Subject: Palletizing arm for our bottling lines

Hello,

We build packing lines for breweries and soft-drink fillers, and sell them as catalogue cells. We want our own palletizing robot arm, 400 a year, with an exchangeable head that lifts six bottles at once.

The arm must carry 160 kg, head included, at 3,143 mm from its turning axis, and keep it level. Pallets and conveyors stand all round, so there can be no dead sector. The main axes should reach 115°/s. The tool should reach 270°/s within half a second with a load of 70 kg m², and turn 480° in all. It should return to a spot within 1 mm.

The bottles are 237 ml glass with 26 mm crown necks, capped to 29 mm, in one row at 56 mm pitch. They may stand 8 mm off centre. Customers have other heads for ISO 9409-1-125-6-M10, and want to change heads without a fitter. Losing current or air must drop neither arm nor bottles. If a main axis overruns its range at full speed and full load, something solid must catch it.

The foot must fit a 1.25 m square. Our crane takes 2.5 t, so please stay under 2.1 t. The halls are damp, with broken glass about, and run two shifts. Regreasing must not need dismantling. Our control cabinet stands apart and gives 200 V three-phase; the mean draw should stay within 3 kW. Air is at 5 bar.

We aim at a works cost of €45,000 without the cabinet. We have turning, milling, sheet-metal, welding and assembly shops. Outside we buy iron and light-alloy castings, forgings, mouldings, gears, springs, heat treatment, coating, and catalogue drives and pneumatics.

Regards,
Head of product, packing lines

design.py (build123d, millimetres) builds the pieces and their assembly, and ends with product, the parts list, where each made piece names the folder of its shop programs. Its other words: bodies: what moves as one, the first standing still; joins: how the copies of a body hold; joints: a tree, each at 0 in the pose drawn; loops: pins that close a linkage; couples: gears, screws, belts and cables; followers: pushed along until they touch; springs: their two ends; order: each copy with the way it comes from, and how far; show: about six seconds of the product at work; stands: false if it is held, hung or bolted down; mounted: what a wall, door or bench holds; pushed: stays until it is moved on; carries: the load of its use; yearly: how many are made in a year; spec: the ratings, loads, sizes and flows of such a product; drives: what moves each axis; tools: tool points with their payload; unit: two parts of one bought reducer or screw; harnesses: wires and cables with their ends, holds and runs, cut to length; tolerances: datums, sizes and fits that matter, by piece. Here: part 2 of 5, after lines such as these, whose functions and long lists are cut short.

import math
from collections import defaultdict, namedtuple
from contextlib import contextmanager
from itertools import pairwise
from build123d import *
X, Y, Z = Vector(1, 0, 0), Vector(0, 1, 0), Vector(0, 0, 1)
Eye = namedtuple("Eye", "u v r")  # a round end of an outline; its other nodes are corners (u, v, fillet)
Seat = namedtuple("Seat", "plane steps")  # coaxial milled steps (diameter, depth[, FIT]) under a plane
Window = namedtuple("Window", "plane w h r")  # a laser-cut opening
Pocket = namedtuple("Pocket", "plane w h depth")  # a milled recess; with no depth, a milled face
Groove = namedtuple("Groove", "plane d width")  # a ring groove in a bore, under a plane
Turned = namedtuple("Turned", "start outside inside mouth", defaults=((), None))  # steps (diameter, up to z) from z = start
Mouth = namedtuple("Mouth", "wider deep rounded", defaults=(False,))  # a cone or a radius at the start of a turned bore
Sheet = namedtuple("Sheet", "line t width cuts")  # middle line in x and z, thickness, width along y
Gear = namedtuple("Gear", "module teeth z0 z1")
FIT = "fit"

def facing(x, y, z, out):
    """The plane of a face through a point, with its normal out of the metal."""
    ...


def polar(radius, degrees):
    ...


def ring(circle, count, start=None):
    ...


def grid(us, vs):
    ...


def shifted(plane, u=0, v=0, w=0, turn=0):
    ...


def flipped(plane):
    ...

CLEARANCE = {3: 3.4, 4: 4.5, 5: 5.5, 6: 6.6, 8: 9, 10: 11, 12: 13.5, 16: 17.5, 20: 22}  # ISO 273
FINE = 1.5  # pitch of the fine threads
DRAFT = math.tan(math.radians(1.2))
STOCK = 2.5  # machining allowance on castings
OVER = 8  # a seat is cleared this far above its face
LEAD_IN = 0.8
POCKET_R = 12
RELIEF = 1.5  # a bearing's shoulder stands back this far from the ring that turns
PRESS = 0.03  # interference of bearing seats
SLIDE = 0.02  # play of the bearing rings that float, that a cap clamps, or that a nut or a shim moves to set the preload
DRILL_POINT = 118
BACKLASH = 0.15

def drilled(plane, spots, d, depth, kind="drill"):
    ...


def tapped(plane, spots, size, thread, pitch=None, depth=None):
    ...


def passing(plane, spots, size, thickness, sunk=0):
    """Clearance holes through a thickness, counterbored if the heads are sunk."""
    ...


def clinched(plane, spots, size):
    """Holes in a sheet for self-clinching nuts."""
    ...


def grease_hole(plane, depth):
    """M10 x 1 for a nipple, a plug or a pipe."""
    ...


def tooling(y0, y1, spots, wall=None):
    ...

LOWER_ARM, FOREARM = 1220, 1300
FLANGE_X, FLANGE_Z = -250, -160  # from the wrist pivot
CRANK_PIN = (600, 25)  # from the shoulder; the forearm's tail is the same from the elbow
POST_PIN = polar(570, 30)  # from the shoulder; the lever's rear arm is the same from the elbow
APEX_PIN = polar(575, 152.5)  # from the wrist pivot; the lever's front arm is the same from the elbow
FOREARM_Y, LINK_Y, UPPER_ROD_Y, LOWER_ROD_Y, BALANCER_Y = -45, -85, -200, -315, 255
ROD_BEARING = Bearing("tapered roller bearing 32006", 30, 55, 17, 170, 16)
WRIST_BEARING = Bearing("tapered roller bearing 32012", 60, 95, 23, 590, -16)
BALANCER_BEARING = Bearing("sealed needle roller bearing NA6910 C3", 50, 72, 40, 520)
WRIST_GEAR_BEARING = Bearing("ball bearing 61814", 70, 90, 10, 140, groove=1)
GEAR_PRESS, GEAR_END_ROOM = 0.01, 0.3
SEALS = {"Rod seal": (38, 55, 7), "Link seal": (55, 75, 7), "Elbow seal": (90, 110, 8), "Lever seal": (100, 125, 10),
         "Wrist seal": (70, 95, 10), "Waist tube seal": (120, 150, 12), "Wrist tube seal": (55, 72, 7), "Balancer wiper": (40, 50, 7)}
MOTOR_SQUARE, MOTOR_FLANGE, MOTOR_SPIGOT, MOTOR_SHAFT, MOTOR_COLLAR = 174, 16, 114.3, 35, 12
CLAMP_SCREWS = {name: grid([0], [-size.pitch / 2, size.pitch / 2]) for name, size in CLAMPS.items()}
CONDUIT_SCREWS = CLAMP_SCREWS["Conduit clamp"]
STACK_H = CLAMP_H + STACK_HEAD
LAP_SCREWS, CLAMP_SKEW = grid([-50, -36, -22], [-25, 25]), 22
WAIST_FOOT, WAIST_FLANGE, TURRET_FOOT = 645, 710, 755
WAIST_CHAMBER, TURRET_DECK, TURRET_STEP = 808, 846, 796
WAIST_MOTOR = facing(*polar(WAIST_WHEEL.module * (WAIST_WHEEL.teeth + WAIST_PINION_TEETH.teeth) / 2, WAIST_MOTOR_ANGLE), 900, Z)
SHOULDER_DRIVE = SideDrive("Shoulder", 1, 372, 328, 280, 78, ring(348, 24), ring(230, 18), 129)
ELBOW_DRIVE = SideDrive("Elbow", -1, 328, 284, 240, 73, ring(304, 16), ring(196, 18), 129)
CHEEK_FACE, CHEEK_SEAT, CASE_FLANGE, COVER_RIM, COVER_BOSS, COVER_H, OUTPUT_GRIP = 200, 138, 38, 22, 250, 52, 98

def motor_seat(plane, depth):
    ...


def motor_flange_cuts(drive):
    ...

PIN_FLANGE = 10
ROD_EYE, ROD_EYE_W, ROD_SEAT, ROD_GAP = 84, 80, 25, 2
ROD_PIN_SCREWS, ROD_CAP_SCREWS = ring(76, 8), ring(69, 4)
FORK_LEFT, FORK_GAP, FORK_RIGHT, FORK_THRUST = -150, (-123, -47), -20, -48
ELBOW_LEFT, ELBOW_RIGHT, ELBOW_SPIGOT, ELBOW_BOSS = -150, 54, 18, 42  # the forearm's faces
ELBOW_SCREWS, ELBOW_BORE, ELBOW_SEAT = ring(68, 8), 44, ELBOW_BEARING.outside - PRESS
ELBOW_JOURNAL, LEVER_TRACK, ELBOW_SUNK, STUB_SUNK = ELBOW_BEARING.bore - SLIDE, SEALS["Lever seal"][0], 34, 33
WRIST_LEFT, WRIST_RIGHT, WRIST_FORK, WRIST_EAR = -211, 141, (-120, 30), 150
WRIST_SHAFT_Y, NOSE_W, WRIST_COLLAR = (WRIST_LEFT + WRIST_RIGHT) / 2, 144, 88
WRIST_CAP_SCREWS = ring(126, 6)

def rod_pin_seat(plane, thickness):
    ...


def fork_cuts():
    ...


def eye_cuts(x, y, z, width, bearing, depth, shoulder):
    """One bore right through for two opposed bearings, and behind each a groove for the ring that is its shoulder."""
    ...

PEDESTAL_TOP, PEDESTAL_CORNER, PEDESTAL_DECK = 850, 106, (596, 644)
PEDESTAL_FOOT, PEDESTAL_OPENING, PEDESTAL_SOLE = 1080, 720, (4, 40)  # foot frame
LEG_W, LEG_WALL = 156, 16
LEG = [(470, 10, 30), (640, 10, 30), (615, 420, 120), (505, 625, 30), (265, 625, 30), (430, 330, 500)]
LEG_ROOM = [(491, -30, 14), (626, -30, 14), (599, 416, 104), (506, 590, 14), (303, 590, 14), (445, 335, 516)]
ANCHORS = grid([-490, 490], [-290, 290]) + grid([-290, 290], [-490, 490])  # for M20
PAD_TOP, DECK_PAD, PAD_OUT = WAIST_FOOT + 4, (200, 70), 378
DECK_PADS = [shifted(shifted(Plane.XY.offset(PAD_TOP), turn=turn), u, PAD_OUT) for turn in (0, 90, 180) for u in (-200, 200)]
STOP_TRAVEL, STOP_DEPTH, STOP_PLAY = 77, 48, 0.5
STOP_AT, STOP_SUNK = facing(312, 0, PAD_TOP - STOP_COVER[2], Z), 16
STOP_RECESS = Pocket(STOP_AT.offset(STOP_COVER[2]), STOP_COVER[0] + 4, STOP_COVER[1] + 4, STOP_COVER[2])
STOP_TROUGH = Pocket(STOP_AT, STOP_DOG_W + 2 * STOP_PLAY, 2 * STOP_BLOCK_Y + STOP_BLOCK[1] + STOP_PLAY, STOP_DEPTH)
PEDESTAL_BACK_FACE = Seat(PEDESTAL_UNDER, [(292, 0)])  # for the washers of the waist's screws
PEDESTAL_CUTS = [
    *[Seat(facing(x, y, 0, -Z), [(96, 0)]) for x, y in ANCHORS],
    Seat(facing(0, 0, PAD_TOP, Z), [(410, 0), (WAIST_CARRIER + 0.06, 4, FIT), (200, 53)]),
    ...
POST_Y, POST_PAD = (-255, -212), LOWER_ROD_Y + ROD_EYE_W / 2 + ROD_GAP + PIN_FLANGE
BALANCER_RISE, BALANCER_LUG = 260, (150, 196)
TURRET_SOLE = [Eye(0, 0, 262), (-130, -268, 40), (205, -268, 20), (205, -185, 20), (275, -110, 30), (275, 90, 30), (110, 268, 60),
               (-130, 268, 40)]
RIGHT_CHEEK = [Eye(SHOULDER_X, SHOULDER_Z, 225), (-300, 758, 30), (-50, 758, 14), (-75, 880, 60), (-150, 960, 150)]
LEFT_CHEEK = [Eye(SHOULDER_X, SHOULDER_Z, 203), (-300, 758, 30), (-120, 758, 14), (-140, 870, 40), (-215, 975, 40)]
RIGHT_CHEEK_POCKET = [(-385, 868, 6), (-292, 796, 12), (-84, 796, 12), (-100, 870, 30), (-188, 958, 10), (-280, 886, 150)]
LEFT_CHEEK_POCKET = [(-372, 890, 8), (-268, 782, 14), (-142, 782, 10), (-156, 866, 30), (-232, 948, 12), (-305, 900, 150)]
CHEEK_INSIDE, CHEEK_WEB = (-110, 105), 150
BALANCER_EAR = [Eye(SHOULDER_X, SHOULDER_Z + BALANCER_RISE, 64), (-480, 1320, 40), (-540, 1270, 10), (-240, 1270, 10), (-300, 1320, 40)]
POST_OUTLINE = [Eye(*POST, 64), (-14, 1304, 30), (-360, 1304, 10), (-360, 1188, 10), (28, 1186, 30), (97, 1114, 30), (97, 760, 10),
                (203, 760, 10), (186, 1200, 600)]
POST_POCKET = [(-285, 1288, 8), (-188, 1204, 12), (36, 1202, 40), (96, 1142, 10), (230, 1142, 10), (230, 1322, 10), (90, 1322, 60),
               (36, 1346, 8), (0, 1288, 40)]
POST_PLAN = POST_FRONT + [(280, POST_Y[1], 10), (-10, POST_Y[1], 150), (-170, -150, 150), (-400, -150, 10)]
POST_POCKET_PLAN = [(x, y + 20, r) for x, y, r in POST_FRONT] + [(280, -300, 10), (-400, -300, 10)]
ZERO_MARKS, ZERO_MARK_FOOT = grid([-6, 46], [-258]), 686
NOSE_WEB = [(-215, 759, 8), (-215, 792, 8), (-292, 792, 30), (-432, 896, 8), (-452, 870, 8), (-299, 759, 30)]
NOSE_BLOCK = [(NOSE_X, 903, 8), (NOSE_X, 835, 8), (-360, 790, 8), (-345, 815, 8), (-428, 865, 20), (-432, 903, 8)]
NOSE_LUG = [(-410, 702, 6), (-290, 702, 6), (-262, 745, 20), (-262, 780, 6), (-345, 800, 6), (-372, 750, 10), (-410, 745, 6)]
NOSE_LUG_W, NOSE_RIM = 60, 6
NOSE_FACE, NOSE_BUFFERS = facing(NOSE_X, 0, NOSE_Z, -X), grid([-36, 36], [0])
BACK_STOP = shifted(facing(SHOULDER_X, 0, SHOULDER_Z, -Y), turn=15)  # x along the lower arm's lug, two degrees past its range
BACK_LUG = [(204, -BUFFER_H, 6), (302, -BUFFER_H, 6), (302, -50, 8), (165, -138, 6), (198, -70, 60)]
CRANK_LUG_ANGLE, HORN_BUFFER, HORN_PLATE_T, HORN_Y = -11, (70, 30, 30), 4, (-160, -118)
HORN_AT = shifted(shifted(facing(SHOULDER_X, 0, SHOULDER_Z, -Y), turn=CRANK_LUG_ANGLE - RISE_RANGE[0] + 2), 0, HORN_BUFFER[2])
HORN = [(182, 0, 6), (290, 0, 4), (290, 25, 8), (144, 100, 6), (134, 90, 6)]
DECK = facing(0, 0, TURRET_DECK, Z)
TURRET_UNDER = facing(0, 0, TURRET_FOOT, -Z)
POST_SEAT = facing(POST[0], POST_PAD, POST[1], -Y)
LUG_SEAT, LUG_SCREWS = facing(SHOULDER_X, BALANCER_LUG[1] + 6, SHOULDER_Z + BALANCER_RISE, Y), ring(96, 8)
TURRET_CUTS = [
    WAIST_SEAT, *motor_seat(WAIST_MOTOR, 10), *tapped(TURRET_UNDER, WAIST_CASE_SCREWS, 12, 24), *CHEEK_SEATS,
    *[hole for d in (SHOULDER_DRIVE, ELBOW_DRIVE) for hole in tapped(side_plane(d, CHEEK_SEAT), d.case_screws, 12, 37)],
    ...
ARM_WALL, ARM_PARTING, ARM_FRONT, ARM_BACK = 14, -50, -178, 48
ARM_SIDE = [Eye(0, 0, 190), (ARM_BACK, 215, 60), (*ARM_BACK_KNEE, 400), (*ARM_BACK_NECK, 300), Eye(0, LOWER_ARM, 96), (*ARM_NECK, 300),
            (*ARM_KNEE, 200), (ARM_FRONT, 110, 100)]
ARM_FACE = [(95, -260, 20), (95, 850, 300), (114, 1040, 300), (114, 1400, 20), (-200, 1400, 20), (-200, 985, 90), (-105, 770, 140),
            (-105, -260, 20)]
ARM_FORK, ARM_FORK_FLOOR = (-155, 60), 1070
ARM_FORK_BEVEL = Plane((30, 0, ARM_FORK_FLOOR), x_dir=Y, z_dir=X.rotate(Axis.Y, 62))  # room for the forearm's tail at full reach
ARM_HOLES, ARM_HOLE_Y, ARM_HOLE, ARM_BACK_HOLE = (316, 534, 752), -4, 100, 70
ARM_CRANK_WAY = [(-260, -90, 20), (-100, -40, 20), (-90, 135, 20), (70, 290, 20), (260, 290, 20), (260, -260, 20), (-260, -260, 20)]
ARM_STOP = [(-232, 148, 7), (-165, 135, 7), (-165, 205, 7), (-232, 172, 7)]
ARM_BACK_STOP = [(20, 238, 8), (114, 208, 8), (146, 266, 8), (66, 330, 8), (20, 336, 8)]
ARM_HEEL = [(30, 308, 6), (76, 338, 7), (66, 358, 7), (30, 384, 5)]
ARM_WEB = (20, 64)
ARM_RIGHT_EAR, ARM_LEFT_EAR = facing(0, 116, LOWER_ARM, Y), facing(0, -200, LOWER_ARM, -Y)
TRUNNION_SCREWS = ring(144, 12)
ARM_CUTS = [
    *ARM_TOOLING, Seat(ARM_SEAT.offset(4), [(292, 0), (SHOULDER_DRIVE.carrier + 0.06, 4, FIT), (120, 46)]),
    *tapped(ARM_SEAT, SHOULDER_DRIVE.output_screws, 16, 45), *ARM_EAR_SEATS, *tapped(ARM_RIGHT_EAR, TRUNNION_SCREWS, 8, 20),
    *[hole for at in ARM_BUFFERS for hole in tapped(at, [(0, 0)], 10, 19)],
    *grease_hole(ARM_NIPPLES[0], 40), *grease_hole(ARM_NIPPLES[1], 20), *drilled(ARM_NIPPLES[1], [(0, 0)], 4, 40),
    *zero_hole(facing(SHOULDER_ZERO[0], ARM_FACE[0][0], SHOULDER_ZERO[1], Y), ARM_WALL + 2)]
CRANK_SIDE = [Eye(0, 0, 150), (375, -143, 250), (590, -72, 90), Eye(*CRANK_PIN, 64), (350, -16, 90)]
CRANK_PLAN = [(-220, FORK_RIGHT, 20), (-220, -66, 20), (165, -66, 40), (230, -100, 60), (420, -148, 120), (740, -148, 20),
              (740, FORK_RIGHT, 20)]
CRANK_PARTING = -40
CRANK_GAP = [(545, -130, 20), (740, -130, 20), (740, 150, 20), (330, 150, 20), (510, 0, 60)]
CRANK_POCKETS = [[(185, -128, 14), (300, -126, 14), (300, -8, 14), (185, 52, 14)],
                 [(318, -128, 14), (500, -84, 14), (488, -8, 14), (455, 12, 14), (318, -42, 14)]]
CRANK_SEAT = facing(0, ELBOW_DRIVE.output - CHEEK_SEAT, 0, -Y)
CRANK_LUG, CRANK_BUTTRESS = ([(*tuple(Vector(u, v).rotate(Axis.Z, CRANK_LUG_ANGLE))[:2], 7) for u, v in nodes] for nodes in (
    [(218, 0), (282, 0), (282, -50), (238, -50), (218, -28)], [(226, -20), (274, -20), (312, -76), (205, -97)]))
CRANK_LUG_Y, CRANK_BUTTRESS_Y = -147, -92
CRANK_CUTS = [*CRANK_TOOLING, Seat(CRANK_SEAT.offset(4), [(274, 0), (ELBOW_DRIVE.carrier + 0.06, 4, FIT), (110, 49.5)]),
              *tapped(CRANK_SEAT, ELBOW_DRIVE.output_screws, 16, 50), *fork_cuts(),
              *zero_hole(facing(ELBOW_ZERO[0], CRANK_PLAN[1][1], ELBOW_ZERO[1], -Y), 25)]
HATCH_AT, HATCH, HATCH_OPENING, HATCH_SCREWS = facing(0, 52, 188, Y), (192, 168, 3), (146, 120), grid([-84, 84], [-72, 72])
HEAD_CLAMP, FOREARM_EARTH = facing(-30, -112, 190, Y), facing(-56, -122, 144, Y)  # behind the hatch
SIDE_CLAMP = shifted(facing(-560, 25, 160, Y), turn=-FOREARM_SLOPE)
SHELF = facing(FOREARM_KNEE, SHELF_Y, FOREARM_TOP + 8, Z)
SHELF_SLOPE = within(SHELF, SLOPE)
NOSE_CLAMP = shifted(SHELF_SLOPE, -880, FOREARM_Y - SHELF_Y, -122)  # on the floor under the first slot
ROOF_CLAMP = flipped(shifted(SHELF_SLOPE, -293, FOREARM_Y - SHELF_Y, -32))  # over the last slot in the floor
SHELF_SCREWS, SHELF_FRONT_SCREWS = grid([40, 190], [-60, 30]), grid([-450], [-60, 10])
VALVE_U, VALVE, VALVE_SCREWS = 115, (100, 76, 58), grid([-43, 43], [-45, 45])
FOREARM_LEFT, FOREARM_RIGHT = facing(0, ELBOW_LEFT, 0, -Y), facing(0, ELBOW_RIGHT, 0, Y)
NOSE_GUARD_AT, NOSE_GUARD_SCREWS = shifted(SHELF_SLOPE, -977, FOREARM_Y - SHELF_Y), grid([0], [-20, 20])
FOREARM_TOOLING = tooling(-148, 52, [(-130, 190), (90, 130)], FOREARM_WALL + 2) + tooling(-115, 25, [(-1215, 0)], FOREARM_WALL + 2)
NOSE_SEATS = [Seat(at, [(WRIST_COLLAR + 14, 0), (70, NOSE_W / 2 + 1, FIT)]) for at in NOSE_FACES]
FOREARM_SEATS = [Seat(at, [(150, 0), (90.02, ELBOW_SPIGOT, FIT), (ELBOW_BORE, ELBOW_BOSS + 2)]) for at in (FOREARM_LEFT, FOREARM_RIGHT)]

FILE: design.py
FOREARM_CUTS = [
    *FOREARM_TOOLING, *FOREARM_SEATS,
    *[hole for at in (FOREARM_LEFT, FOREARM_RIGHT) for hole in tapped(at.offset(-ELBOW_SPIGOT), ELBOW_SCREWS, 10, 28)],
    *NOSE_SEATS, *tapped(ROOF_CLAMP, CLAMP_SCREWS["Roof clamp"], 6, 15), *tapped(FOREARM_EARTH, [(0, 0)], 6, 14),
    *fork_cuts(), *tapped(NOSE_GUARD_AT, NOSE_GUARD_SCREWS, 6, 16, depth=24),
    *tapped(HATCH_AT, HATCH_SCREWS, 6, 16), *tapped(flipped(HEAD_CLAMP).offset(36), CLAMP_SCREWS["Arm clamp"], 6, 39),
    *tapped(SIDE_CLAMP, CONDUIT_SCREWS, 6, 17), *tapped(NOSE_CLAMP, CLAMP_SCREWS["Branch clamp"], 6, 16),
    *tapped(SHELF, SHELF_SCREWS, 8, 27), *tapped(SHELF_SLOPE, SHELF_FRONT_SCREWS, 8, 27), *drilled(SHELF, [(VALVE_U, 0)], 24, 24)]

# ---------------------------------------------------------------- elbow lever and levelling rods
LEVER_Y, LEVER_HUB, LEVER_PARTING = (-283, -243), (-285, -205), -252
LEVER_SIDE = [Eye(*APEX_PIN, 64), (-118, -72, 20), Eye(0, 0, 128), (138, -18, 20), Eye(*POST_PIN, 60), (0, 122, 260)]
LEVER_PLAN = [(-660, LEVER_Y[1], 10), (-660, LEVER_Y[0], 10), (270, LEVER_Y[0], 150), (400, POST_PAD + 2, 150), (660, POST_PAD + 2, 10),
              (660, -224, 10), (400, -224, 150), (270, LEVER_Y[1], 150)]
LEVER_POCKET = [(-462, 195, 16), (-130, -26, 14), (-98, 128, 14), (-425, 272, 16)]
LEVER_LUG = [(-62, -62, 8), (-104, -96, 6), (-66, -132, 120), (-24, -148, 6), (10, -100, 8)]
LEVER_FACE = shifted(facing(0, LEVER_HUB[0], 0, -Y), turn=36)  # x toward the cable clamp
LEVER_HUB_FACES = [facing(0, y, 0, way) for y, way in zip(LEVER_HUB, (-Y, Y))]
LEVER_NIPPLE = facing(0, -258, -129, (-Z).rotate(Axis.X, -11))  # it feeds the room between the two bearings
LEVER_PLATE_T, LEVER_CLAMP_U = 3, 245
LEVER_PLATE = [Eye(0, 0, 120), (125, -54, 20), (264, -54, 8), (264, 54, 8), (125, 54, 20)]
LEVER_PLATE_SCREWS, HOOD_SCREWS = grid([-30, 45], [-88, 88]), grid([-98], [-22, 22])
LEVER_PLATE_HOLE, LEVER_EARTH = 104, (95, -32)  # earth screw
LEVER_CLAMP_SCREWS = [(LEVER_CLAMP_U, v) for _, v in CONDUIT_SCREWS]
HOOD_W = 100
HOOD = Sheet([(-108, 1), (-82, 1), (-22, 80), (85, 80), (175, STACK_H + 1), (LEVER_CLAMP_U + 15, STACK_H + 1)], 2, HOOD_W,
             passing(Plane.XY.offset(2), HOOD_SCREWS, 6, 2) + passing(Plane.XY.offset(STACK_H + 2), LEVER_CLAMP_SCREWS, 6, 2)
             + [Window(facing(206, 0, STACK_H + 2, Z), 44, 44, 8)])
HOOD_SIDE = [(u, v, 3) for u, v in HOOD.line[1:]] + [(LEVER_CLAMP_U + 15, 1, 3)]
LEVER_REAR_SEAT, LEVER_FRONT_SEAT = facing(POST_PIN[0], POST_PAD, POST_PIN[1], -Y), facing(APEX_PIN[0], -277, APEX_PIN[1], -Y)
LEVER_TOOLING = tooling(LEVER_Y[1] - 13, LEVER_Y[1], [(-400, 215)]) + tooling(POST_PAD + 2, -224, [(430, 235)])
LEVER_HUB_SEATS = [Seat(at, [(d, 0), (ELBOW_SEAT, ELBOW_SUNK, FIT), (112, 43)]) for at, d in zip(LEVER_HUB_FACES, (244, 186))]
LEVER_PLATE_HOLES = [*LEVER_PLATE_SCREWS, *HOOD_SCREWS, *LEVER_CLAMP_SCREWS, LEVER_EARTH]
LEVER_CUTS = [
    *LEVER_TOOLING, *LEVER_HUB_SEATS, *grease_hole(LEVER_NIPPLE, 77),
    Seat(shifted(LEVER_FACE, LEVER_CLAMP_U), [(76, 0)]), *rod_pin_seat(LEVER_REAR_SEAT, 39),
    Seat(LEVER_FRONT_SEAT.offset(6), [(102, 6), (38.03, 42, FIT)]), *tapped(LEVER_FRONT_SEAT, ROD_PIN_SCREWS, 6, 16, depth=36),
    *tapped(LEVER_FACE, LEVER_PLATE_HOLES, 6, 16)]
ROD_DEPTH, ROD_W, ROD_WEB = 50, 40, 10
ROD_FACE = shifted(facing(0, LOWER_ROD_Y - ROD_W / 2, 0, -Y), turn=90)  # x along the rod
ROD_CLAMPS = [shifted(ROD_FACE, 205, turn=CLAMP_SKEW), shifted(ROD_FACE, 1040, turn=-CLAMP_SKEW)]  # they lead the bundle behind the pins
ROD_CLAMP_SCREWS = [ROD_FACE.to_local_coords(at.from_local_coords(spot)) for at in ROD_CLAMPS for spot in CONDUIT_SCREWS]
ROD_LAPS = [shifted(Plane.XY, at.origin.Z, 0, STACK_H + 2, turn) for at, turn in zip(ROD_CLAMPS, (180, 0))]
ROD_COVER = Sheet([(185, STACK_H + 1), (270, STACK_H + 1), (365, 12), (880, 12), (975, STACK_H + 1), (1060, STACK_H + 1)], 2, 66,
                  passing(Plane.XY.offset(STACK_H + 2), ROD_CLAMP_SCREWS, 6, 2)
                  + [hole for at in ROD_LAPS for hole in clinched(at, LAP_SCREWS, 4)])
ROD_EARTH = shifted(facing(0, LOWER_ROD_Y - ROD_WEB / 2, 290, -Y), turn=90)  # under the cover
ROD_COVER_SIDE = [(u, v, 3) for u, v in ROD_COVER.line] + [(ROD_COVER.line[k][0], -8, 3) for k in (-1, 0)]
LOWER_ROD_CAPS = [facing(0, LOWER_ROD_Y - ROD_EYE_W / 2, z, -Y) for z in (0, LOWER_ARM)]
UPPER_ROD_CAPS = [facing(0, UPPER_ROD_Y + ROD_EYE_W / 2, 0, Y), facing(0, UPPER_ROD_Y - ROD_EYE_W / 2, FOREARM, -Y)]
LOWER_ROD_POCKETS, UPPER_ROD_POCKETS = [(55, 180), (230, 1015), (1065, 1165)], [(55, 150), (168, 1132), (1150, 1245)]


def rod_cuts(y, length, caps):
    eyes = [cut for z in (0, length) for cut in eye_cuts(0, y, z, ROD_EYE_W, ROD_BEARING, ROD_SEAT, "Rod ring")]
    return eyes + [hole for at in caps for hole in tapped(at, ROD_CAP_SCREWS, 5, 12)]


LOWER_ROD_TOOLING = tooling(LOWER_ROD_Y - ROD_WEB / 2, LOWER_ROD_Y + ROD_WEB / 2, grid([0], [260, 985]))
UPPER_ROD_TOOLING = tooling(UPPER_ROD_Y - ROD_WEB / 2, UPPER_ROD_Y + ROD_WEB / 2, grid([0], [80, FOREARM - 80]))
LOWER_ROD_CUTS = (LOWER_ROD_TOOLING + rod_cuts(LOWER_ROD_Y, LOWER_ARM, LOWER_ROD_CAPS)
                  + [hole for at in ROD_CLAMPS for hole in tapped(at, CONDUIT_SCREWS, 6, 17)] + tapped(ROD_EARTH, [(0, 0)], 6, 13))
UPPER_ROD_CUTS = UPPER_ROD_TOOLING + rod_cuts(UPPER_ROD_Y, FOREARM, UPPER_ROD_CAPS)

# ---------------------------------------------------------------- wrist, inside
WRIST_RING, WRIST_FOOT, WRIST_DECK, WRIST_CHAMBER = 240, -130, -14, -28
WRIST_CASE, WRIST_RIM, WRIST_CASE_SCREWS = 190, 230, ring(213, 8)
TOOL_FLANGE, TOOL_PILOT, TOOL_SCREWS, TOOL_DOWEL = 160, 80, ring(125, 6), [polar(62.5, 0)]  # ISO 9409-1-125-6-M10
WRIST_WHEEL, WRIST_PINION_TEETH = Gear(2, 84, 0, 20), Gear(2, 46, 25, 47)
WRIST_WHEEL_Z, WRIST_WHEEL_SCREWS = -52, ring(100, 6)
WRIST_WHEEL_BLANK = Turned(0, [(172, 20)], [(80.04, 20)])
WRIST_WHEEL_CUTS = passing(facing(0, 0, 20, Z), WRIST_WHEEL_SCREWS, 6, 20, 6.5)
WRIST_PINION = Turned(0, [(60, 25), (96, 47)], [(MOTOR_SHAFT + 0.02, 47)])
WRIST_TUBE_SEAT, TUBE_NOTCH = 56, (26, 7)  # the notch drives the rotary union
WRIST_TUBE = Turned(-151, [(SEALS["Wrist tube seal"][0], -43), (WRIST_TUBE_SEAT + PRESS, 0), (68, 4)], [(50, 4)])
WRIST_TUBE_CUTS = [Pocket(facing(0, 0, WRIST_TUBE.start, -Z), 84, *TUBE_NOTCH)]
# Air and signals cross the flange's axis in a rotary union with a slip ring, which hangs in the tube.
UNION_AT, UNION_SCREWS, UNION_D, UNION_L = facing(FLANGE_X, 0, 6, Z), grid([-44, 44], [0]), 46, 142
WRIST_MOTOR_ANGLE = 100
WRIST_MOTOR_AT = shifted(facing(FLANGE_X, 0, 6, Z),
                         *polar(WRIST_WHEEL.module * (WRIST_WHEEL.teeth + WRIST_PINION_TEETH.teeth) / 2, WRIST_MOTOR_ANGLE))
FRAME_Y, WRIST_PARTING = (-146, -124), -135
WRIST_FRAME = [Eye(*APEX_PIN, 66), (-363, -72, 20), (-20, -72, 10), (-20, 66, 10), (-105, 76, 90)]
WRIST_WINDOWS = [[(-492, 196, 16), (-384, 42, 12), (-350, 42, 12), (-350, 182, 14), (-440, 236, 20)],
                 [(-292, 46, 12), (-135, 46, 12), (-292, 145, 12)]]
WRIST_WALL = [(-411, 42, 12), (-342, -80, 14), (-30, -68, 10), (-30, 42, 10)]
WRIST_WALL_Y = (-176, -130)
WRIST_WALL_POCKETS = [[(-382, 28, 9), (-336, -60, 9), (-312, -60, 9), (-312, 28, 9)],
                      [(-298, 28, 9), (-298, -58, 9), (-228, -58, 9), (-228, 28, 9)],
                      [(-214, 28, 9), (-214, -56, 9), (-88, -54, 9), (-88, 28, 9)]]
WRIST_ARM = [(-190, -78, 10), (-20, -68, 10), (-20, 55, 10), (-100, -8, 60), (-190, -16, 10)]
WRIST_ARM_Y = (48, 92)
WRIST_ARM_POCKET = [(-160, -62, 8), (-84, -58, 8), (-84, -22, 8), (-160, -28, 8)]
WRIST_FLOOR = [(-356, -30, 20), (-344, -160, 12), (-92, -160, 12), (-92, 80, 12), (-250, 80, 12)]
STRUT_AT = Plane((-355, 0, -62), x_dir=Y, z_dir=(-X).rotate(Axis.Y, -33))  # v runs down the strut
STRUT = [(-168, 18, 8), (-26, 18, 8), (-104, -342, 8), (-144, -342, 8)]
STRUT_WINDOW = [(-118, -50, 10), (-64, -50, 10), (-92, -180, 10), (-118, -180, 10)]
APEX_SEAT = facing(APEX_PIN[0], UPPER_ROD_Y + ROD_EYE_W / 2 + ROD_GAP + PIN_FLANGE, APEX_PIN[1], -Y)
APEX_W = 44
WRIST_UNDER = facing(FLANGE_X, 0, WRIST_FOOT, -Z)
WRIST_EARS = [facing(0, WRIST_LEFT, 0, -Y), facing(0, WRIST_RIGHT, 0, Y)]
WRIST_LEDGE = facing(-172, FOREARM_Y, 12, Z)
WRIST_PORTS = [facing(FLANGE_X - 72, -10, WRIST_DECK, Z), facing(FLANGE_X + 8, 156, -82, -Z)]
WRIST_VENT = facing(FLANGE_X - 4, 208, -42, Y)
WRIST_RIB = [(108, -30, 3), (205, -30, 3), (196, -82, 10), (108, -94, 3)]
WRIST_NIPPLES = [facing(0, WRIST_SHAFT_Y + side * 111, WRIST_EAR / 2 + 0.6, Z) for side in (1, -1)]
WRIST_GUARD_AT, WRIST_GUARD_SCREWS = facing(-322, FRAME_Y[1], 120, Y), grid([0], [-30, 30])
WRIST_PAD_AT, WRIST_PAD = flipped(WRIST_GUARD_AT).offset(25), (30, 80)
WRIST_GUARD = Sheet([(16, 1.5), (-44, 1.5), (-44, 62)], 3, 108, passing(Plane.XY.offset(3), WRIST_GUARD_SCREWS, 6, 3))
WRIST_FLOOR_TOOLING = drilled(Plane.XY.offset(-63), [(-108, -100), (-108, 20), (-334, -108)], 5.5, 19)  # for the fixture
WRIST_WALL_TOOLING = tooling(FRAME_Y[0] - 1, FRAME_Y[1], grid([-358, -330, -262, -130, -104], [16]) + [(-322, 178)])
WRIST_EAR_SEATS = [Seat(at, [(WRIST_EAR + 8, 0), (WRIST_BEARING.outside + SLIDE, abs(at.origin.Y - inner) + 1, FIT)])
                   for at, inner in zip(WRIST_EARS, WRIST_FORK)]
WRIST_CUTS = [
    *WRIST_FLOOR_TOOLING, *WRIST_WALL_TOOLING,
    Seat(WRIST_UNDER, [(250, 0), (WRIST_CASE + 0.05, 52, FIT), (180, WRIST_CHAMBER - WRIST_FOOT),
                       (WRIST_GEAR_BEARING.outside + SLIDE, 112 + GEAR_END_ROOM, FIT), (84, 112 + RELIEF), (72, 121, FIT), (58, 128)]),
    Seat(UNION_AT, [(120, 0), (58, 14)]), *tapped(UNION_AT, UNION_SCREWS, 6, 12, depth=14),
    *tapped(WRIST_UNDER, WRIST_CASE_SCREWS, 8, 24), *motor_seat(WRIST_MOTOR_AT, 10), *rod_pin_seat(APEX_SEAT, APEX_W),
    *WRIST_EAR_SEATS, *[hole for at in WRIST_EARS for hole in tapped(at, WRIST_CAP_SCREWS, 6, 16)],
    *tapped(WRIST_LEDGE, CLAMP_SCREWS["Branch clamp"], 6, 17),
    *[hole for at in WRIST_PORTS for hole in grease_hole(at, 16)], *grease_hole(WRIST_VENT, 36),
    *[hole for at in WRIST_NIPPLES for hole in grease_hole(at, 30)],
    *tapped(WRIST_PAD_AT, WRIST_GUARD_SCREWS, 6, 28)]

# ---------------------------------------------------------------- balancer (z along it, from the elbow), inside
CAN_D, CAN_BORE, CAN_TOP, CAN_END = 250, 225, -130, -828
EYE_FOOT, ROD_EYE_FOOT, EYE_W, EYE_HALF = -78, -88, 70, 54
EYE_CROWN = [(EYE_HALF, 28, 6), (28, EYE_HALF, 6), (-28, EYE_HALF, 6), (-EYE_HALF, 28, 6)]
BALANCER_EYE = [(-EYE_HALF, EYE_FOOT - STOCK, 5), (EYE_HALF, EYE_FOOT - STOCK, 5), *EYE_CROWN]
BALANCER_ROD_EYE = [(-EYE_HALF, -34, 6), (-30, ROD_EYE_FOOT - STOCK, 5), (30, ROD_EYE_FOOT - STOCK, 5), (EYE_HALF, -34, 6), *EYE_CROWN]
EYE_END, ROD_EYE_END, EYE_SIDE = facing(0, 0, EYE_FOOT, -Z), facing(0, 0, ROD_EYE_FOOT, -Z), facing(0, EYE_W / 2, 0, Y)
EYE_NIPPLE, EYE_SCREWS, EYE_SIDE_SCREWS = facing(-EYE_HALF, 0, 0, -X), grid([-38, 38], [-18, 18]), grid([-12, 12], [60])
NEEDLE_BORE, NEEDLE_SEAT = BALANCER_BEARING.outside - 0.02, BALANCER_BEARING.bore - SLIDE  # N7, and a sliding seat
EYE_BORE = [Seat(EYE_SIDE, [(NEEDLE_BORE, 55, FIT), (65, EYE_W + 1)]), *grease_hole(EYE_NIPPLE, 20)]
EYE_CUTS = [*EYE_BORE, Seat(EYE_END, [(136, 0)]), *tapped(EYE_END, EYE_SCREWS, 12, 26), *tapped(EYE_SIDE, EYE_SIDE_SCREWS, 6, 14)]
# A stud draws rod and eye together; then a pin is drilled through each of them and the stud.
STUD_D, STUD_IN, LOCK_PIN, ROD_PIN_Z, EYE_PIN_Z = 24, 35, (6, 36), 8, ROD_EYE_FOOT + 26
ROD_EYE_CUTS = [*EYE_BORE, Seat(ROD_EYE_END, [(104, 0)]), *tapped(ROD_EYE_END, [(0, 0)], STUD_D, STUD_IN + 3, 2, STUD_IN + 7),
                *drilled(EYE_SIDE, [(0, -EYE_PIN_Z)], LOCK_PIN[0], EYE_W + 1, "ream")]
CAN_SPIGOT = CAN_BORE - 0.1
CAN_HEAD = Turned(CAN_TOP - 8, [(CAN_SPIGOT, CAN_TOP), (CAN_D + 4, -108), (112, EYE_FOOT)], [(40, CAN_TOP), (0, EYE_FOOT)])
CAN_LID, CAN_JACKS = facing(0, 0, CAN_HEAD.outside[1][1], Z), grid([-92, 92], [0])  # two screws here hold the springs while it is changed
CAN_CEILING = facing(0, 0, CAN_HEAD.start, -Z)
CAN_HEAD_CUTS = passing(CAN_CEILING, EYE_SCREWS, 12, EYE_FOOT - CAN_HEAD.start, 13) + tapped(CAN_LID, CAN_JACKS, 16, 33, FINE)
CAN_SCREWS = ring((CAN_D + CAN_BORE) / 2, 16)
CAN_CUTS = tapped(facing(0, 0, CAN_END, -Z), CAN_SCREWS, 6, 16)
Spring = namedtuple("Spring", "wire outer coils free seat")  # seat: the height of the step that it stands on
# Together they pull 7.6 kN upright and 17.6 kN fully forward. The middle one is wound left-handed.
OUTER_SPRING, MIDDLE_SPRING, INNER_SPRING = Spring(19, 218, 12.5, 960, 0), Spring(16, 172, 15, 810, 5), Spring(12, 132, 21, 900, 10)
SPRINGS = {"Outer spring": OUTER_SPRING, "Middle spring": MIDDLE_SPRING, "Inner spring": INNER_SPRING}
SPRING_FLOOR, CAN_FOOT = CAN_END + 3, CAN_END - 22
# The rod runs in a lined bush, and its spring plate on a guide ring in the can's honed bore.
GUIDE_BUSH, GUIDE_RING, WIPER_W = (40.03, 44.04, 50), (CAN_BORE - 5, CAN_BORE - 0.1, 15), SEALS["Balancer wiper"][2]
SPRING_GUIDE, SPRING_GUIDE_SCREWS = (80, 105, 280), ring(92, 4)  # a tube that keeps the inner spring straight
SPRING_GUIDE_CUTS = tapped(facing(0, 0, 0, -Z), SPRING_GUIDE_SCREWS, 5, 19)
CAN_UNDER, COVER_TOP = facing(0, 0, CAN_FOOT, -Z), CAN_FOOT + WIPER_W + GUIDE_BUSH[2]
CAN_COVER = Turned(CAN_FOOT, [(CAN_D, CAN_END), (CAN_SPIGOT, SPRING_FLOOR),
                              *[(a.outer - 2 * a.wire - 1, SPRING_FLOOR + b.seat) for a, b in pairwise(SPRINGS.values())],
                              (SPRING_GUIDE[0] - 0.5, COVER_TOP)], [(SEALS["Balancer wiper"][1], CAN_FOOT + WIPER_W), (44, COVER_TOP)])
CAN_COVER_CUTS = [*passing(CAN_UNDER, CAN_SCREWS, 6, 22), *passing(CAN_UNDER, SPRING_GUIDE_SCREWS, 5, 35),
                  *drilled(CAN_UNDER, [(32, 0)], 6, COVER_TOP - CAN_FOOT + 1)]  # a breather
PISTON_ROD_D, PISTON_ROD_L, PISTON_ROD_FLATS, PISTON_SOCKET, PISTON_T = 39.95, 700, 36, 13, 29
PISTON_GROOVE = (GUIDE_RING[0], 22, GUIDE_RING[2] + 0.2)  # diameter, up to z, width
PISTON = Turned(-5, [(CAN_BORE - 2, PISTON_GROOVE[1] - PISTON_GROOVE[2]), PISTON_GROOVE[:2], (CAN_BORE - 2, PISTON_T)],
                [*[(spring.outer + 1, spring.seat) for spring in SPRINGS.values()], (40.03, PISTON_SOCKET), (CLEARANCE[20], PISTON_T)])
# The air crosses the spring plate through six holes inside the inner spring: 23 l/s at top speed, against some 10 N.
PISTON_VENTS = drilled(facing(0, 0, PISTON_T, Z), ring(76, 6), 18, PISTON_T - INNER_SPRING.seat + 1)
PISTON_ROD_SIDES = [facing(side * PISTON_ROD_FLATS / 2, 0, 0, X * side) for side in (1, -1)]
PISTON_ROD_CUTS = [*[Pocket(at, 48, 28, 0) for at in PISTON_ROD_SIDES], *tapped(facing(0, 0, 0, -Z), [(0, 0)], STUD_D, STUD_IN + 3, 2),
                   *tapped(facing(0, 0, PISTON_ROD_L, Z), [(0, 0)], 20, 38),
                   *drilled(PISTON_ROD_SIDES[0], [(0, ROD_PIN_Z)], LOCK_PIN[0], PISTON_ROD_FLATS + 1, "ream")]
UPPER_TRUNNION = Turned(-6, [(124.92, 0), (164, 18), (80, 103), (57, 119), (NEEDLE_SEAT, 158.5)], [(108, 2), (0, 158.5)])
LOWER_TRUNNION = Turned(-40, [(49.97, 0), (118, 17), (57, 33), (NEEDLE_SEAT, 72.5)])
# The cap clamps the needle bearing's inner ring, and its next step keeps the outer ring in the eye.
TRUNNION_CAP, TRUNNION_CAP_SCREWS = Turned(0, [(57, 2), (70, 16), (84, 25)]), grid([0], [-13, 13])
UPPER_TRUNNION_CUTS = passing(facing(0, 0, 18, Z), TRUNNION_SCREWS, 8, 18, 9) + tapped(facing(0, 0, 158.5, Z), TRUNNION_CAP_SCREWS, 8, 17)
LOWER_TRUNNION_CUTS = passing(facing(0, 0, 17, Z), LUG_SCREWS, 8, 17, 9) + tapped(facing(0, 0, 72.5, Z), TRUNNION_CAP_SCREWS, 8, 17)
TRUNNION_CAP_CUTS = passing(facing(0, 0, 25, Z), TRUNNION_CAP_SCREWS, 8, 25, 9)

# ---------------------------------------------------------------- tool changer and bottle head (z from the flange)
ADAPTER_H, MASTER_FOOT, CHANGER_FOOT, HEAD_TOP = 85, -130, -165, -275
ADAPTER = Turned(-ADAPTER_H, [(150, 0), (TOOL_PILOT - 0.06, 5)], [(70, 5)])
CHANGER_D, CHANGER_SCREWS, NECK_SCREWS, NECK_FOOT_SCREWS = 130, ring(100, 6, 0), ring(74, 4), ring(38, 4)
DIAMOND_PIN = Turned(-14, [(10 + PRESS, 0), (9.96, 13.8)])
ADAPTER_UNDER = facing(0, 0, -ADAPTER_H, -Z)
ADAPTER_WINDOW = facing(-75, 0, -36, -X)
ADAPTER_CUTS = [*passing(ADAPTER_UNDER, TOOL_SCREWS, 10, ADAPTER_H, 11), *tapped(ADAPTER_UNDER, CHANGER_SCREWS, 8, 17),
                *drilled(Plane.XY, TOOL_DOWEL, 10, 14, "ream"), Seat(ADAPTER_WINDOW, [(42, 50)])]
NECK = Turned(HEAD_TOP - 6, [(19.8, HEAD_TOP), (56, CHANGER_FOOT - 12), (92, CHANGER_FOOT), (49.95, CHANGER_FOOT + 4)])
NECK_CUTS = passing(facing(0, 0, CHANGER_FOOT, Z), NECK_SCREWS, 8, 12) + tapped(facing(0, 0, HEAD_TOP, -Z), NECK_FOOT_SCREWS, 8, 22)
TOP_PLATE, TOP_PLATE_SCREWS = (440, 200, 12), grid([-150, -105, 105, 150], [-45, 45])
HEAD_L, HEAD_W, HEAD_H, SIDE_T, END_T = 340, 80, 248, 10, 8
HEAD_UNDER = HEAD_TOP - TOP_PLATE[2]
HEAD_SIDE = [(-170, 0, 2), (-170, -HEAD_H, 4), (170, -HEAD_H, 4), (170, 0, 2), (86, 0, 2), (86, -125, 6), (-86, -125, 6), (-86, 0, 2)]
HEAD_SLOT = (134, 46, -193)  # length, width, height of its middle
BAR_L = HEAD_L - 2 * END_T
MANIFOLD_H, MANIFOLD_Z, GUIDE_H, GUIDE_Z, TIE_ROD_D, TIE_ROD_Z = 40, -145, 20, -238, 20, -62  # middles, under the top plate
SIDE_SCREWS = grid([-112, 112], [MANIFOLD_Z, GUIDE_Z])
SIDE_SPARE_SCREWS = grid([-105, 105], [-45])
END_SCREWS = grid([-26, 26], [MANIFOLD_Z]) + [(0, TIE_ROD_Z)]
BOTTLES = [(56 * (k - 2.5), 0) for k in range(6)]
REGULATOR_AT, REGULATOR, REGULATOR_SCREWS = facing(-128, 0, HEAD_TOP, Z), (76, 60, 52), [(-30, -20), (-30, 20), (30, 20)]
STEM_D, STEM_WALL, STEM_L = 20, 4, 376
STEM_IN_CUP, STEM_IN_MANIFOLD = 40, 20  # screwed in with thread sealant
STEM_THREADS = (STEM_IN_CUP + 2, STEM_IN_MANIFOLD + 2)
STEM_TOP = HEAD_UNDER + MANIFOLD_Z - MANIFOLD_H / 2 + STEM_IN_MANIFOLD
CUP_TOP = STEM_TOP - STEM_L + STEM_IN_CUP
CUP_D, CUP_L, CUP_THREAD = 54, 105, 48
CUP = Turned(-CUP_L - 50, [(44, -CUP_L - 14), (CUP_THREAD, -CUP_L - 3), (CUP_THREAD - 2.4, -CUP_L), (CUP_D, 0)],
             [(38, -CUP_L + 10), (STEM_D - FINE, 0)])
CUP_CUTS = tapped(Plane.XY, [(0, 0)], STEM_D, STEM_IN_CUP + 4, FINE)
# The bell's funnel catches a neck 11 off centre; its throat passes a crown cap of 29, and the cuff's own cone does the rest.
BELL_THROAT = 30
BELL = Turned(-75, [(CUP_D, 0)], [(BELL_THROAT, -53), (44.3, -20), (CUP_THREAD - 1.6, -16), (CUP_THREAD, 0)], Mouth(10, 20))
BOTTLE_TOP = CUP_TOP - CUP_L - 26
BOTTLE = [(13.2, -26), (15, -50), (22, -80), (27, -105), (27, -130), (24.5, -165), (27, -190), (24, -200)]  # crown neck of 26


def bar_side_holes():
    return [hole for side in (1, -1) for hole in tapped(facing(0, side * HEAD_W / 2, 0, Y * side), grid([-112, 112], [0]), 6, 13)]


MANIFOLD_ENDS = [facing(side * BAR_L / 2, 0, 0, X * side) for side in (1, -1)]
GALLERY = [facing(side * BAR_L / 2, 0, 7, X * side) for side in (1, -1)]
MANIFOLD_INLET = facing(-56, 0, MANIFOLD_H / 2, Z)
MANIFOLD_CUTS = [*[hole for at in GALLERY for hole in tapped(at, [(0, 0)], 16, 11, FINE, BAR_L / 2 + 2)],
                 *tapped(facing(0, 0, -MANIFOLD_H / 2, -Z), BOTTLES, STEM_D, STEM_IN_MANIFOLD + 3, FINE, 26),
                 *tapped(MANIFOLD_INLET, [(0, 0)], 10, 11, 1, 14),
                 *[hole for at in MANIFOLD_ENDS for hole in tapped(at, grid([-26, 26], [0]), 6, 15)], *bar_side_holes()]
GUIDE_CUTS = drilled(facing(0, 0, GUIDE_H / 2, Z), BOTTLES, STEM_D + 0.5, GUIDE_H + 1) + bar_side_holes()

TIE_ROD_CUTS = [hole for at in MANIFOLD_ENDS for hole in tapped(at, [(0, 0)], 6, 15)]
HEAD_SIDE_CUTS = (tapped(facing(0, 0, SIDE_T / 2, Y), [(u, 0) for u, v in TOP_PLATE_SCREWS if v > 0], 5, 16)
                  + passing(Plane.XY.offset(SIDE_T), SIDE_SCREWS, 6, SIDE_T)
                  + tapped(Plane.XY.offset(SIDE_T), SIDE_SPARE_SCREWS, 6, SIDE_T + 2))
TOP_PLATE_FACE = Plane.XY.offset(TOP_PLATE[2])
TOP_PLATE_CUTS = [*passing(TOP_PLATE_FACE, NECK_FOOT_SCREWS, 8, TOP_PLATE[2]), *passing(TOP_PLATE_FACE, TOP_PLATE_SCREWS, 5, TOP_PLATE[2]),
                  *drilled(TOP_PLATE_FACE, [(0, 0), (REGULATOR_AT.origin.X + 10, 0)], 20, TOP_PLATE[2] + 1),
                  *tapped(shifted(TOP_PLATE_FACE, REGULATOR_AT.origin.X), REGULATOR_SCREWS, 4, TOP_PLATE[2] + 2)]


# ================================================================ modelling helpers
def outline(nodes, inset=0.0):
    """A face bounded by straights and tangent arcs, through filleted corners and round eyes."""
    if sum(a[0] * b[1] - b[0] * a[1] for a, b in zip(nodes, nodes[1:] + nodes[:1])) < 0:
        nodes = nodes[::-1]
    normals = []
    for a, b in zip(nodes, nodes[1:] + nodes[:1]):
        step = (a.r if isinstance(a, Eye) else 0) - (b.r if isinstance(b, Eye) else 0)
        normals.append(math.atan2(b[1] - a[1], b[0] - a[0]) - math.acos(step / math.dist(a[:2], b[:2])))
    arcs = []
    for k, node in enumerate(nodes):
        before, centre, radius = normals[k - 1], Vector(node[:2]), node[2]
        turn = (normals[k] - before) % math.tau
        if not isinstance(node, Eye):
            turn = math.remainder(turn, math.tau)
            radius = math.copysign(radius, turn)
            centre -= Vector(polar(radius / math.cos(turn / 2), math.degrees(before + turn / 2)))
        arcs.append([centre + Vector(polar(radius - inset, math.degrees(before + turn * share))) for share in (0, 0.5, 1)])
    edges = []
    for arc, following in zip(arcs, arcs[1:] + arcs[:1]):
        edges += [Edge.make_three_point_arc(*arc), Edge.make_line(arc[2], following[0])]
    return Face(Wire(edges))


def slab(nodes, y0, y1, widest, edge=0, inset=0.0):
    """An outline in x and z between two values of y, drafted away from y = widest, its edges rounded."""
    levels = sorted({y0, y1, min(max(widest, min(y0, y1)), max(y0, y1))})
    with BuildPart() as part:
        loft([Plane.XZ.offset(-y) * outline(nodes, inset + DRAFT * abs(y - widest)) for y in levels], ruled=True)
        if edge:
            fillet([e for face in part.faces().filter_by(Axis.Y) if abs(face.center().Y - widest) > 0.01 for e in face.edges()], edge)
    return part.part


def prism(nodes, plane, w0, w1, edge=0, inset=0.0):
    """An outline on a plane, extruded from w0 to w1 along its normal, its edges rounded."""
    with BuildPart() as part:
        extrude(plane.offset(w0) * outline(nodes, inset), w1 - w0, dir=plane.z_dir)
        if edge:
            fillet([e for face in part.faces().filter_by(Axis((0, 0, 0), plane.z_dir)) for e in face.edges()], edge)
    return part.part


def creases(shape):
    """The edges at which two faces meet at more than the draft's angle."""
    sides = defaultdict(list)
    for face in shape.faces():
        for edge in face.edges():
            sides[edge].append(face)
    return [e for e, f in sides.items() if len(f) == 2 and f[0].normal_at(e @ 0.5).dot(f[1].normal_at(e @ 0.5)) < 0.98]


def sculpted(side, other, plane, parting, edge, inset=0.0):
    """The body that shows one outline from the side and another on a second plane, with rounded edges."""
    with BuildPart() as part:
        add(slab(side, parting - 180, parting + 180, parting, inset=inset))
        add(prism(other, plane, -500, 1500, inset=inset), mode=Mode.INTERSECT)
        fillet(creases(part.part), edge)
    return part.part


def boss(plane, d, height, stock=STOCK, edge=0):
    """A drafted round pad under a plane, with machining stock over it."""
    with BuildPart() as part:
        with Locations(plane.offset(-height)):
            Cone(d / 2 + DRAFT * (height + stock), d / 2, height + stock, align=(Align.CENTER, Align.CENTER, Align.MIN))
        if edge:
            fillet(part.edges().filter_by(GeomType.CIRCLE).sort_by(SortBy.RADIUS)[0], edge)
    return part.part


def drum(plane, d, w0, w1):
    return Solid.make_cylinder(d / 2, w1 - w0, plane.offset(w0))


def block(x0, x1, y0, y1, z0, z1):
    return Solid.make_box(x1 - x0, y1 - y0, z1 - z0, Plane((x0, y0, z0)))


def box_nodes(u0, u1, v0, v1, r):
    return [(u0, v0, r), (u1, v0, r), (u1, v1, r), (u0, v1, r)]


def centred(w, h, r):
    return box_nodes(-w / 2, w / 2, -h / 2, h / 2, r)


def octagon(size, corner, r):
    a, b = size / 2, size / 2 - corner
    return [(u, v, r) for u, v in ((a, b), (b, a), (-b, a), (-a, b), (-a, -b), (-b, -a), (b, -a), (a, -b))]


def blend(part, radius):
    """Rounds the seam that the last feature left."""
    fillet(part.edges(Select.NEW), radius)


def revolved(points, plane=Plane.XY):
    """The solid of a closed profile (radius, height) about a plane's normal."""
    points = [p for k, p in enumerate(points) if math.dist(p, points[k - 1]) > 1e-6]
    return Solid.revolve(Face(Wire.make_polygon([plane.from_local_coords((r, 0, z)) for r, z in points])), 360,
                         Axis(plane.origin, plane.z_dir))


def tap_drill(hole):
    return round(hole.d - hole.pitch + 0.01, 1)


def removed(cut):
    """The metal that a seat, groove, pocket, hole or window takes away."""
    if isinstance(cut, Groove):
        return drum(cut.plane, cut.d, -cut.width, 0)
    if isinstance(cut, Window):
        return prism(centred(cut.w, cut.h, cut.r), cut.plane, -5, 1)
    if isinstance(cut, Pocket):
        return prism(centred(cut.w, cut.h, POCKET_R), cut.plane, -cut.depth, OVER)
    if isinstance(cut, Seat):
        points, level = [(0, OVER)], OVER
        for d, depth, *fit in cut.steps:
            mouth = min(level, 0)
            points += [(d / 2 + LEAD_IN, level), (d / 2 + LEAD_IN, mouth), (d / 2, mouth - LEAD_IN)] if fit else [(d / 2, level)]
            points.append((d / 2, level := -depth))
        return revolved(points + [(0, level)], cut.plane)
    r = (tap_drill(cut) if cut.kind == "tap" else cut.d) / 2
    point = 0 if cut.kind == "flat" else r / math.tan(math.radians(DRILL_POINT / 2))
    thread = [(cut.d / 2, -cut.thread), (r, -cut.thread)] if cut.kind == "tap" else []
    return revolved([(0, 1), (cut.d / 2, 1), *thread, (r, -cut.depth), (0, -cut.depth - point)], Plane(cut.at, z_dir=cut.out))


def machine(cuts):
    """Takes the seats and holes out of the part that is being built."""
    if cuts:
        add([removed(cut) for cut in cuts], mode=Mode.SUBTRACT)


def contour(start, steps, side):
    """The (radius, z) corners of turned steps, outside (side 1) or inside (-1), with a lead-in at each proud edge."""
    points, z0 = [], start
    for k, (d, z1) in enumerate(steps):
        for z, way, beside in ((z0, 1, k - 1), (z1, -1, k + 1)):
            rise = side * (d - steps[beside][0]) / 2 if 0 <= beside < len(steps) else math.inf
            taper = 2 * LEAD_IN if 0 < rise < 0.2 else 0  # onto a press seat
            corner = [(d / 2 - side * LEAD_IN, z), (d / 2, z + way * LEAD_IN)] if d and rise > 2 * LEAD_IN else [(d / 2, z + way * taper)]
            points += corner[::way]
        z0 = z1
    return points


def bore_contour(shape):
    points = contour(shape.start, shape.inside or [(0, shape.outside[-1][1])], -1)
    if shape.mouth:
        r = shape.inside[0][0] / 2
        points[:2] = [(r + shape.mouth.wider, shape.start), (r, shape.start + shape.mouth.deep)]
    return points


def turned(shape, cuts=()):
    lip, *inside = bore_contour(shape)
    with BuildPart() as part:
        with BuildSketch(Plane.XZ):
            with BuildLine():
                Polyline(lip, *contour(shape.start, shape.outside, 1), *inside[::-1])
                if shape.mouth and shape.mouth.rounded:
                    TangentArc(inside[0], lip, tangent=(0, -1))
                else:
                    Line(inside[0], lip)
            make_face()
        revolve(axis=Axis.Z)
        machine(cuts)
    return part.part


def folded(sheet):
    """A strip bent along its middle line, with an inside radius of one thickness."""
    line = [Vector(p) for p in sheet.line]
    normals = [Z.cross(b - a).normalized() for a, b in zip(line, line[1:])]
    corners = []
    for side in (1, -1):
        edge = [(p + (a + b) * (side * sheet.t / 2 / (1 + a.dot(b))), side * a.cross(b).Z)
                for p, a, b in zip(line, normals[:1] + normals, normals + normals[-1:])]
        corners += edge[::side]
    with BuildPart() as part:
        with BuildSketch(Plane.XZ) as section:
            Polygon(*[(p.X, p.Y) for p, _ in corners], align=None)
            for p, inner in corners:
                if abs(inner) > 1e-6:
                    fillet(section.vertices().sort_by_distance(p)[0], sheet.t * (1 if inner > 0 else 2))
        extrude(amount=sheet.width / 2, both=True)
        machine(sheet.cuts)
    return part.part


def plate(nodes, t, holes=()):
    """A flat laser-cut piece; holes are (diameter, places)."""
    with BuildPart() as part:
        with BuildSketch():
            add(outline(nodes))
            for d, spots in holes:
                with Locations(*spots):
                    Circle(d / 2, mode=Mode.SUBTRACT)
        extrude(amount=t)
    return part.part


def tooth_gaps(gear):
    """What the hob takes from the blank of an involute spur gear (20 degrees) that has a tooth on +x."""
    pitch = gear.module * gear.teeth / 2
    base, root, tip = pitch * math.cos(math.radians(20)), pitch - 1.25 * gear.module, pitch + gear.module + 0.3

    def involute(angle):
        return math.tan(angle) - angle

    def half_gap(r):
        return math.degrees(math.pi / 2 / gear.teeth + BACKLASH / 2 / pitch - involute(math.radians(20))
                            + involute(math.acos(min(base / r, 1))))

    radii = [root + (tip - root) * k / 5 for k in range(6)]
    flanks = [[Vector(*polar(r, (k + 0.5) * 360 / gear.teeth + side * half_gap(r)), gear.z0) for r in radii[::side]]
              for k in range(gear.teeth) for side in (-1, 1)]
    teeth = Wire([edge for a, b in zip(flanks, flanks[1:] + flanks[:1]) for edge in (Edge.make_spline(a), Edge.make_line(a[-1], b[0]))])
    return Solid.extrude(Face(Wire.make_circle(tip + 2, Plane.XY.offset(gear.z0)), [teeth]), Z * (gear.z1 - gear.z0))


def machined(casting, cuts):
    with BuildPart() as part:
        add(casting)
        machine(cuts)
    return part.part


# ================================================================ castings
def pedestal_casting():
    with BuildPart() as part:
        add(prism(octagon(PEDESTAL_FOOT, 110, 30), Plane.XY, *PEDESTAL_SOLE, 5))
        add(prism(octagon(PEDESTAL_OPENING, 120, 60), Plane.XY, 0, 50), mode=Mode.SUBTRACT)
        add(prism(octagon(PEDESTAL_TOP, PEDESTAL_CORNER, 16), Plane.XY, *PEDESTAL_DECK, 5))
        leg = prism(LEG, Plane.XZ, -LEG_W / 2, LEG_W / 2, 24)
        room = prism(LEG_ROOM, Plane.XZ, LEG_WALL - LEG_W / 2, LEG_W / 2 - LEG_WALL, 10)
        core_hole = drum(facing(300, 0, 470, X), 70, 0, 120)
        with PolarLocations(0, 4, 45):
            add(leg)
            add(room, mode=Mode.SUBTRACT)
            add(core_hole, mode=Mode.SUBTRACT)
        add([boss(facing(x, y, 0, -Z), 84, 8) for x, y in ANCHORS])
        add(boss(facing(0, 0, PAD_TOP, Z), 400, 10))
        for at in DECK_PADS:
            extrude(at.offset(-6) * outline(centred(*DECK_PAD, 10)), 6 + STOCK, taper=2)
        # the waist stop: a belly under the deck, the cover's recess and the trough
        add(prism(centred(STOP_RECESS.w + 36, STOP_RECESS.h + 24, 40), STOP_AT, -STOP_DEPTH - 20, -10, 10))
        for cut in (STOP_RECESS, STOP_TROUGH):
            extrude(cut.plane.offset(STOCK + 1) * outline(centred(cut.w, cut.h, POCKET_R), STOCK), cut.depth + 1, -Z, taper=1.2,
                    mode=Mode.SUBTRACT)
    return part.part


def make_pedestal():
    return machined(pedestal_casting(), [*PEDESTAL_CUTS, PEDESTAL_BACK_FACE])


def turret_casting():
    with BuildPart() as part:
        # sole, gear housing and motor stand
        add(prism(TURRET_SOLE, Plane.XY, TURRET_FOOT + 2, TURRET_FOOT + 20, 4))
        add([boss(TURRET_UNDER, 484, 6), boss(facing(0, 0, TURRET_STEP, Z), 496, 30, 0, 6), boss(DECK, 392, 60, 0, 14)])
        add(boss(WAIST_MOTOR.offset(-10), 150, 125, 0))
        add(prism(octagon(186, 14, 8), WAIST_MOTOR, -34, STOCK, 2))
        # cheeks with their pockets
        for nodes, pocket, inside in ((LEFT_CHEEK, LEFT_CHEEK_POCKET, CHEEK_INSIDE[0]), (RIGHT_CHEEK, RIGHT_CHEEK_POCKET, CHEEK_INSIDE[1])):
            side = math.copysign(1, inside)
            with BuildPart() as cheek:
                add(slab(nodes, inside, side * CHEEK_FACE, inside, 10))
                add(slab(pocket, side * (CHEEK_FACE + 1), side * CHEEK_WEB, side * (CHEEK_FACE + 1), 4), mode=Mode.SUBTRACT)
                blend(cheek, 4)
        add([slab(BALANCER_EAR, *BALANCER_LUG, BALANCER_LUG[0], 4), boss(LUG_SEAT, 116, 12)])
        # nose with the buffer block and the lug of the waist stop
        add(prism(NOSE_WEB, Plane.XZ, -112, 116))
        add([prism(NOSE_BLOCK, Plane.XZ, -76, 76, 5), prism(NOSE_LUG, Plane.XZ, -NOSE_LUG_W / 2, NOSE_LUG_W / 2, 4)])
        with BuildPart():
            add(prism(centred(148, 66, 6), NOSE_FACE, -8, NOSE_RIM))
            add([prism(centred(62, 56, 6), shifted(NOSE_FACE, *spot), -8, NOSE_RIM) for spot in NOSE_BUFFERS], mode=Mode.SUBTRACT)
        # lug of the lower arm's back stop, and the horn that stops the crank
        add([prism(BACK_LUG, BACK_STOP, -160, -56, 4), prism(HORN, HORN_AT, -HORN_Y[1], -HORN_Y[0], 2)])
        # levelling post, braced to the left cheek
        with BuildPart():
            add(sculpted(POST_OUTLINE, POST_PLAN, Plane.XY, -140, 5))
            add(sculpted(POST_POCKET, POST_POCKET_PLAN, Plane.XY, -310, 4), mode=Mode.SUBTRACT)
        add(boss(POST_SEAT, 108, 12))
        add([boss(facing(*at, ZERO_MARK_FOOT, -Z), 12, 78, 0, 3) for at in ZERO_MARKS])
        add(drum(WAIST_MOTOR, 104, -130, 10), mode=Mode.SUBTRACT)
    return part.part


def make_turret():
    return machined(turret_casting(), TURRET_CUTS)


def motor_flange_casting(drive):
    with BuildPart() as part:
        add(boss(facing(0, 0, COVER_RIM + 1, Z), drive.rim + 2, COVER_RIM + 1 + STOCK, 0))
        add(boss(facing(0, 0, COVER_H, Z), COVER_BOSS, 32, edge=8))
        blend(part, 10)
    return part.part


def make_shoulder_motor_flange():
    return machined(motor_flange_casting(SHOULDER_DRIVE), motor_flange_cuts(SHOULDER_DRIVE))


def make_elbow_motor_flange():
    return machined(motor_flange_casting(ELBOW_DRIVE), motor_flange_cuts(ELBOW_DRIVE))


def lower_arm_skin():
    with BuildPart() as part:
        add(sculpted(ARM_SIDE, ARM_FACE, Plane.YZ, ARM_PARTING, 14))
        add([slab(ARM_STOP, -92, 82, ARM_PARTING, 3), slab(ARM_BACK_STOP, 40, 113, 40, 2.5)])
        add([slab(ARM_HEEL, -100, 0, ARM_PARTING, 3), boss(ARM_RIGHT_EAR, 164, 14)])
    return part.part


def lower_arm_hollows():
    """The room in the box section with its core holes, the fork, and the recesses for the crank and the reducer."""
    fork = box_nodes(*ARM_FORK, ARM_FORK_FLOOR, LOWER_ARM + 140, 16)
    bevel, axis = box_nodes(*ARM_FORK, 0, 90, 16), facing(0, 0, 0, Y)
    with BuildPart() as room:
        add(sculpted(ARM_SIDE, ARM_FACE, Plane.YZ, ARM_PARTING, 8, ARM_WALL))
        add([prism(fork, Plane.YZ, -200, 200, inset=-ARM_WALL), block(-200, 200, -250, 150, ARM_FORK_FLOOR - ARM_WALL - 2, 1400)],
            mode=Mode.SUBTRACT)
        add(prism(box_nodes(-250, 150, -ARM_WALL, 90, 16), ARM_FORK_BEVEL, -30, 190), mode=Mode.SUBTRACT)
        add([drum(axis, 376, -200, 200), slab(ARM_CRANK_WAY, -140, -15 + ARM_WALL, -140, inset=-ARM_WALL)], mode=Mode.SUBTRACT)
        add([drum(facing(ARM_FRONT, ARM_HOLE_Y, z, -X), ARM_HOLE, -30, 20) for z in ARM_HOLES])
        add([drum(facing(ARM_BACK, ARM_HOLE_Y, z - 100, X), ARM_BACK_HOLE, -30, 20) for z in ARM_HOLES[1:]])
    return [room.part, prism(fork, Plane.YZ, -150, 130), prism(bevel, ARM_FORK_BEVEL, -40, 135), slab(ARM_CRANK_WAY, -125, -15, -125, 8),
            boss(facing(0, ARM_WEB[0], 0, Y), 324, 145, 0, 10), boss(facing(0, ARM_WEB[1] + STOCK, 0, -Y), 340, 50, 0, 4)]


def hollowed(skin, hollows):
    with BuildPart() as part:
        add(skin)
        for hollow in hollows:
            add(hollow, mode=Mode.SUBTRACT)
    return part.part


def lower_arm_casting():
    return hollowed(lower_arm_skin(), lower_arm_hollows())


def make_lower_arm():
    return machined(lower_arm_casting(), ARM_CUTS)


def fork_gap(nodes):
    """The room for the rear link's eye, less the thrust boss on the right ear."""
    with BuildPart() as part:
        add(prism(nodes, Plane.XZ, -FORK_GAP[1], -FORK_GAP[0], 5))
        add(boss(facing(CRANK_PIN[0], FORK_THRUST, CRANK_PIN[1], -Y), 53, 4), mode=Mode.SUBTRACT)
    return part.part


def fork_pad():
    return boss(facing(CRANK_PIN[0], FORK_LEFT, CRANK_PIN[1], -Y), 114, 14)


def crank_casting():
    with BuildPart() as part:
        add(sculpted(CRANK_SIDE, CRANK_PLAN, Plane.XY, CRANK_PARTING, 6))
        add([fork_pad(), boss(CRANK_SEAT.offset(4), 266, 8)])
        add([slab(pocket, -160, -44, -160, 8) for pocket in CRANK_POCKETS], mode=Mode.SUBTRACT)
        add(slab(CRANK_LUG, CRANK_LUG_Y, CRANK_PARTING, CRANK_PARTING, 2, inset=-2))
        add(slab(CRANK_BUTTRESS, CRANK_BUTTRESS_Y, CRANK_PARTING, CRANK_PARTING, 4))
        add(fork_gap(CRANK_GAP), mode=Mode.SUBTRACT)
    return part.part


def make_crank():
    return machined(crank_casting(), CRANK_CUTS)
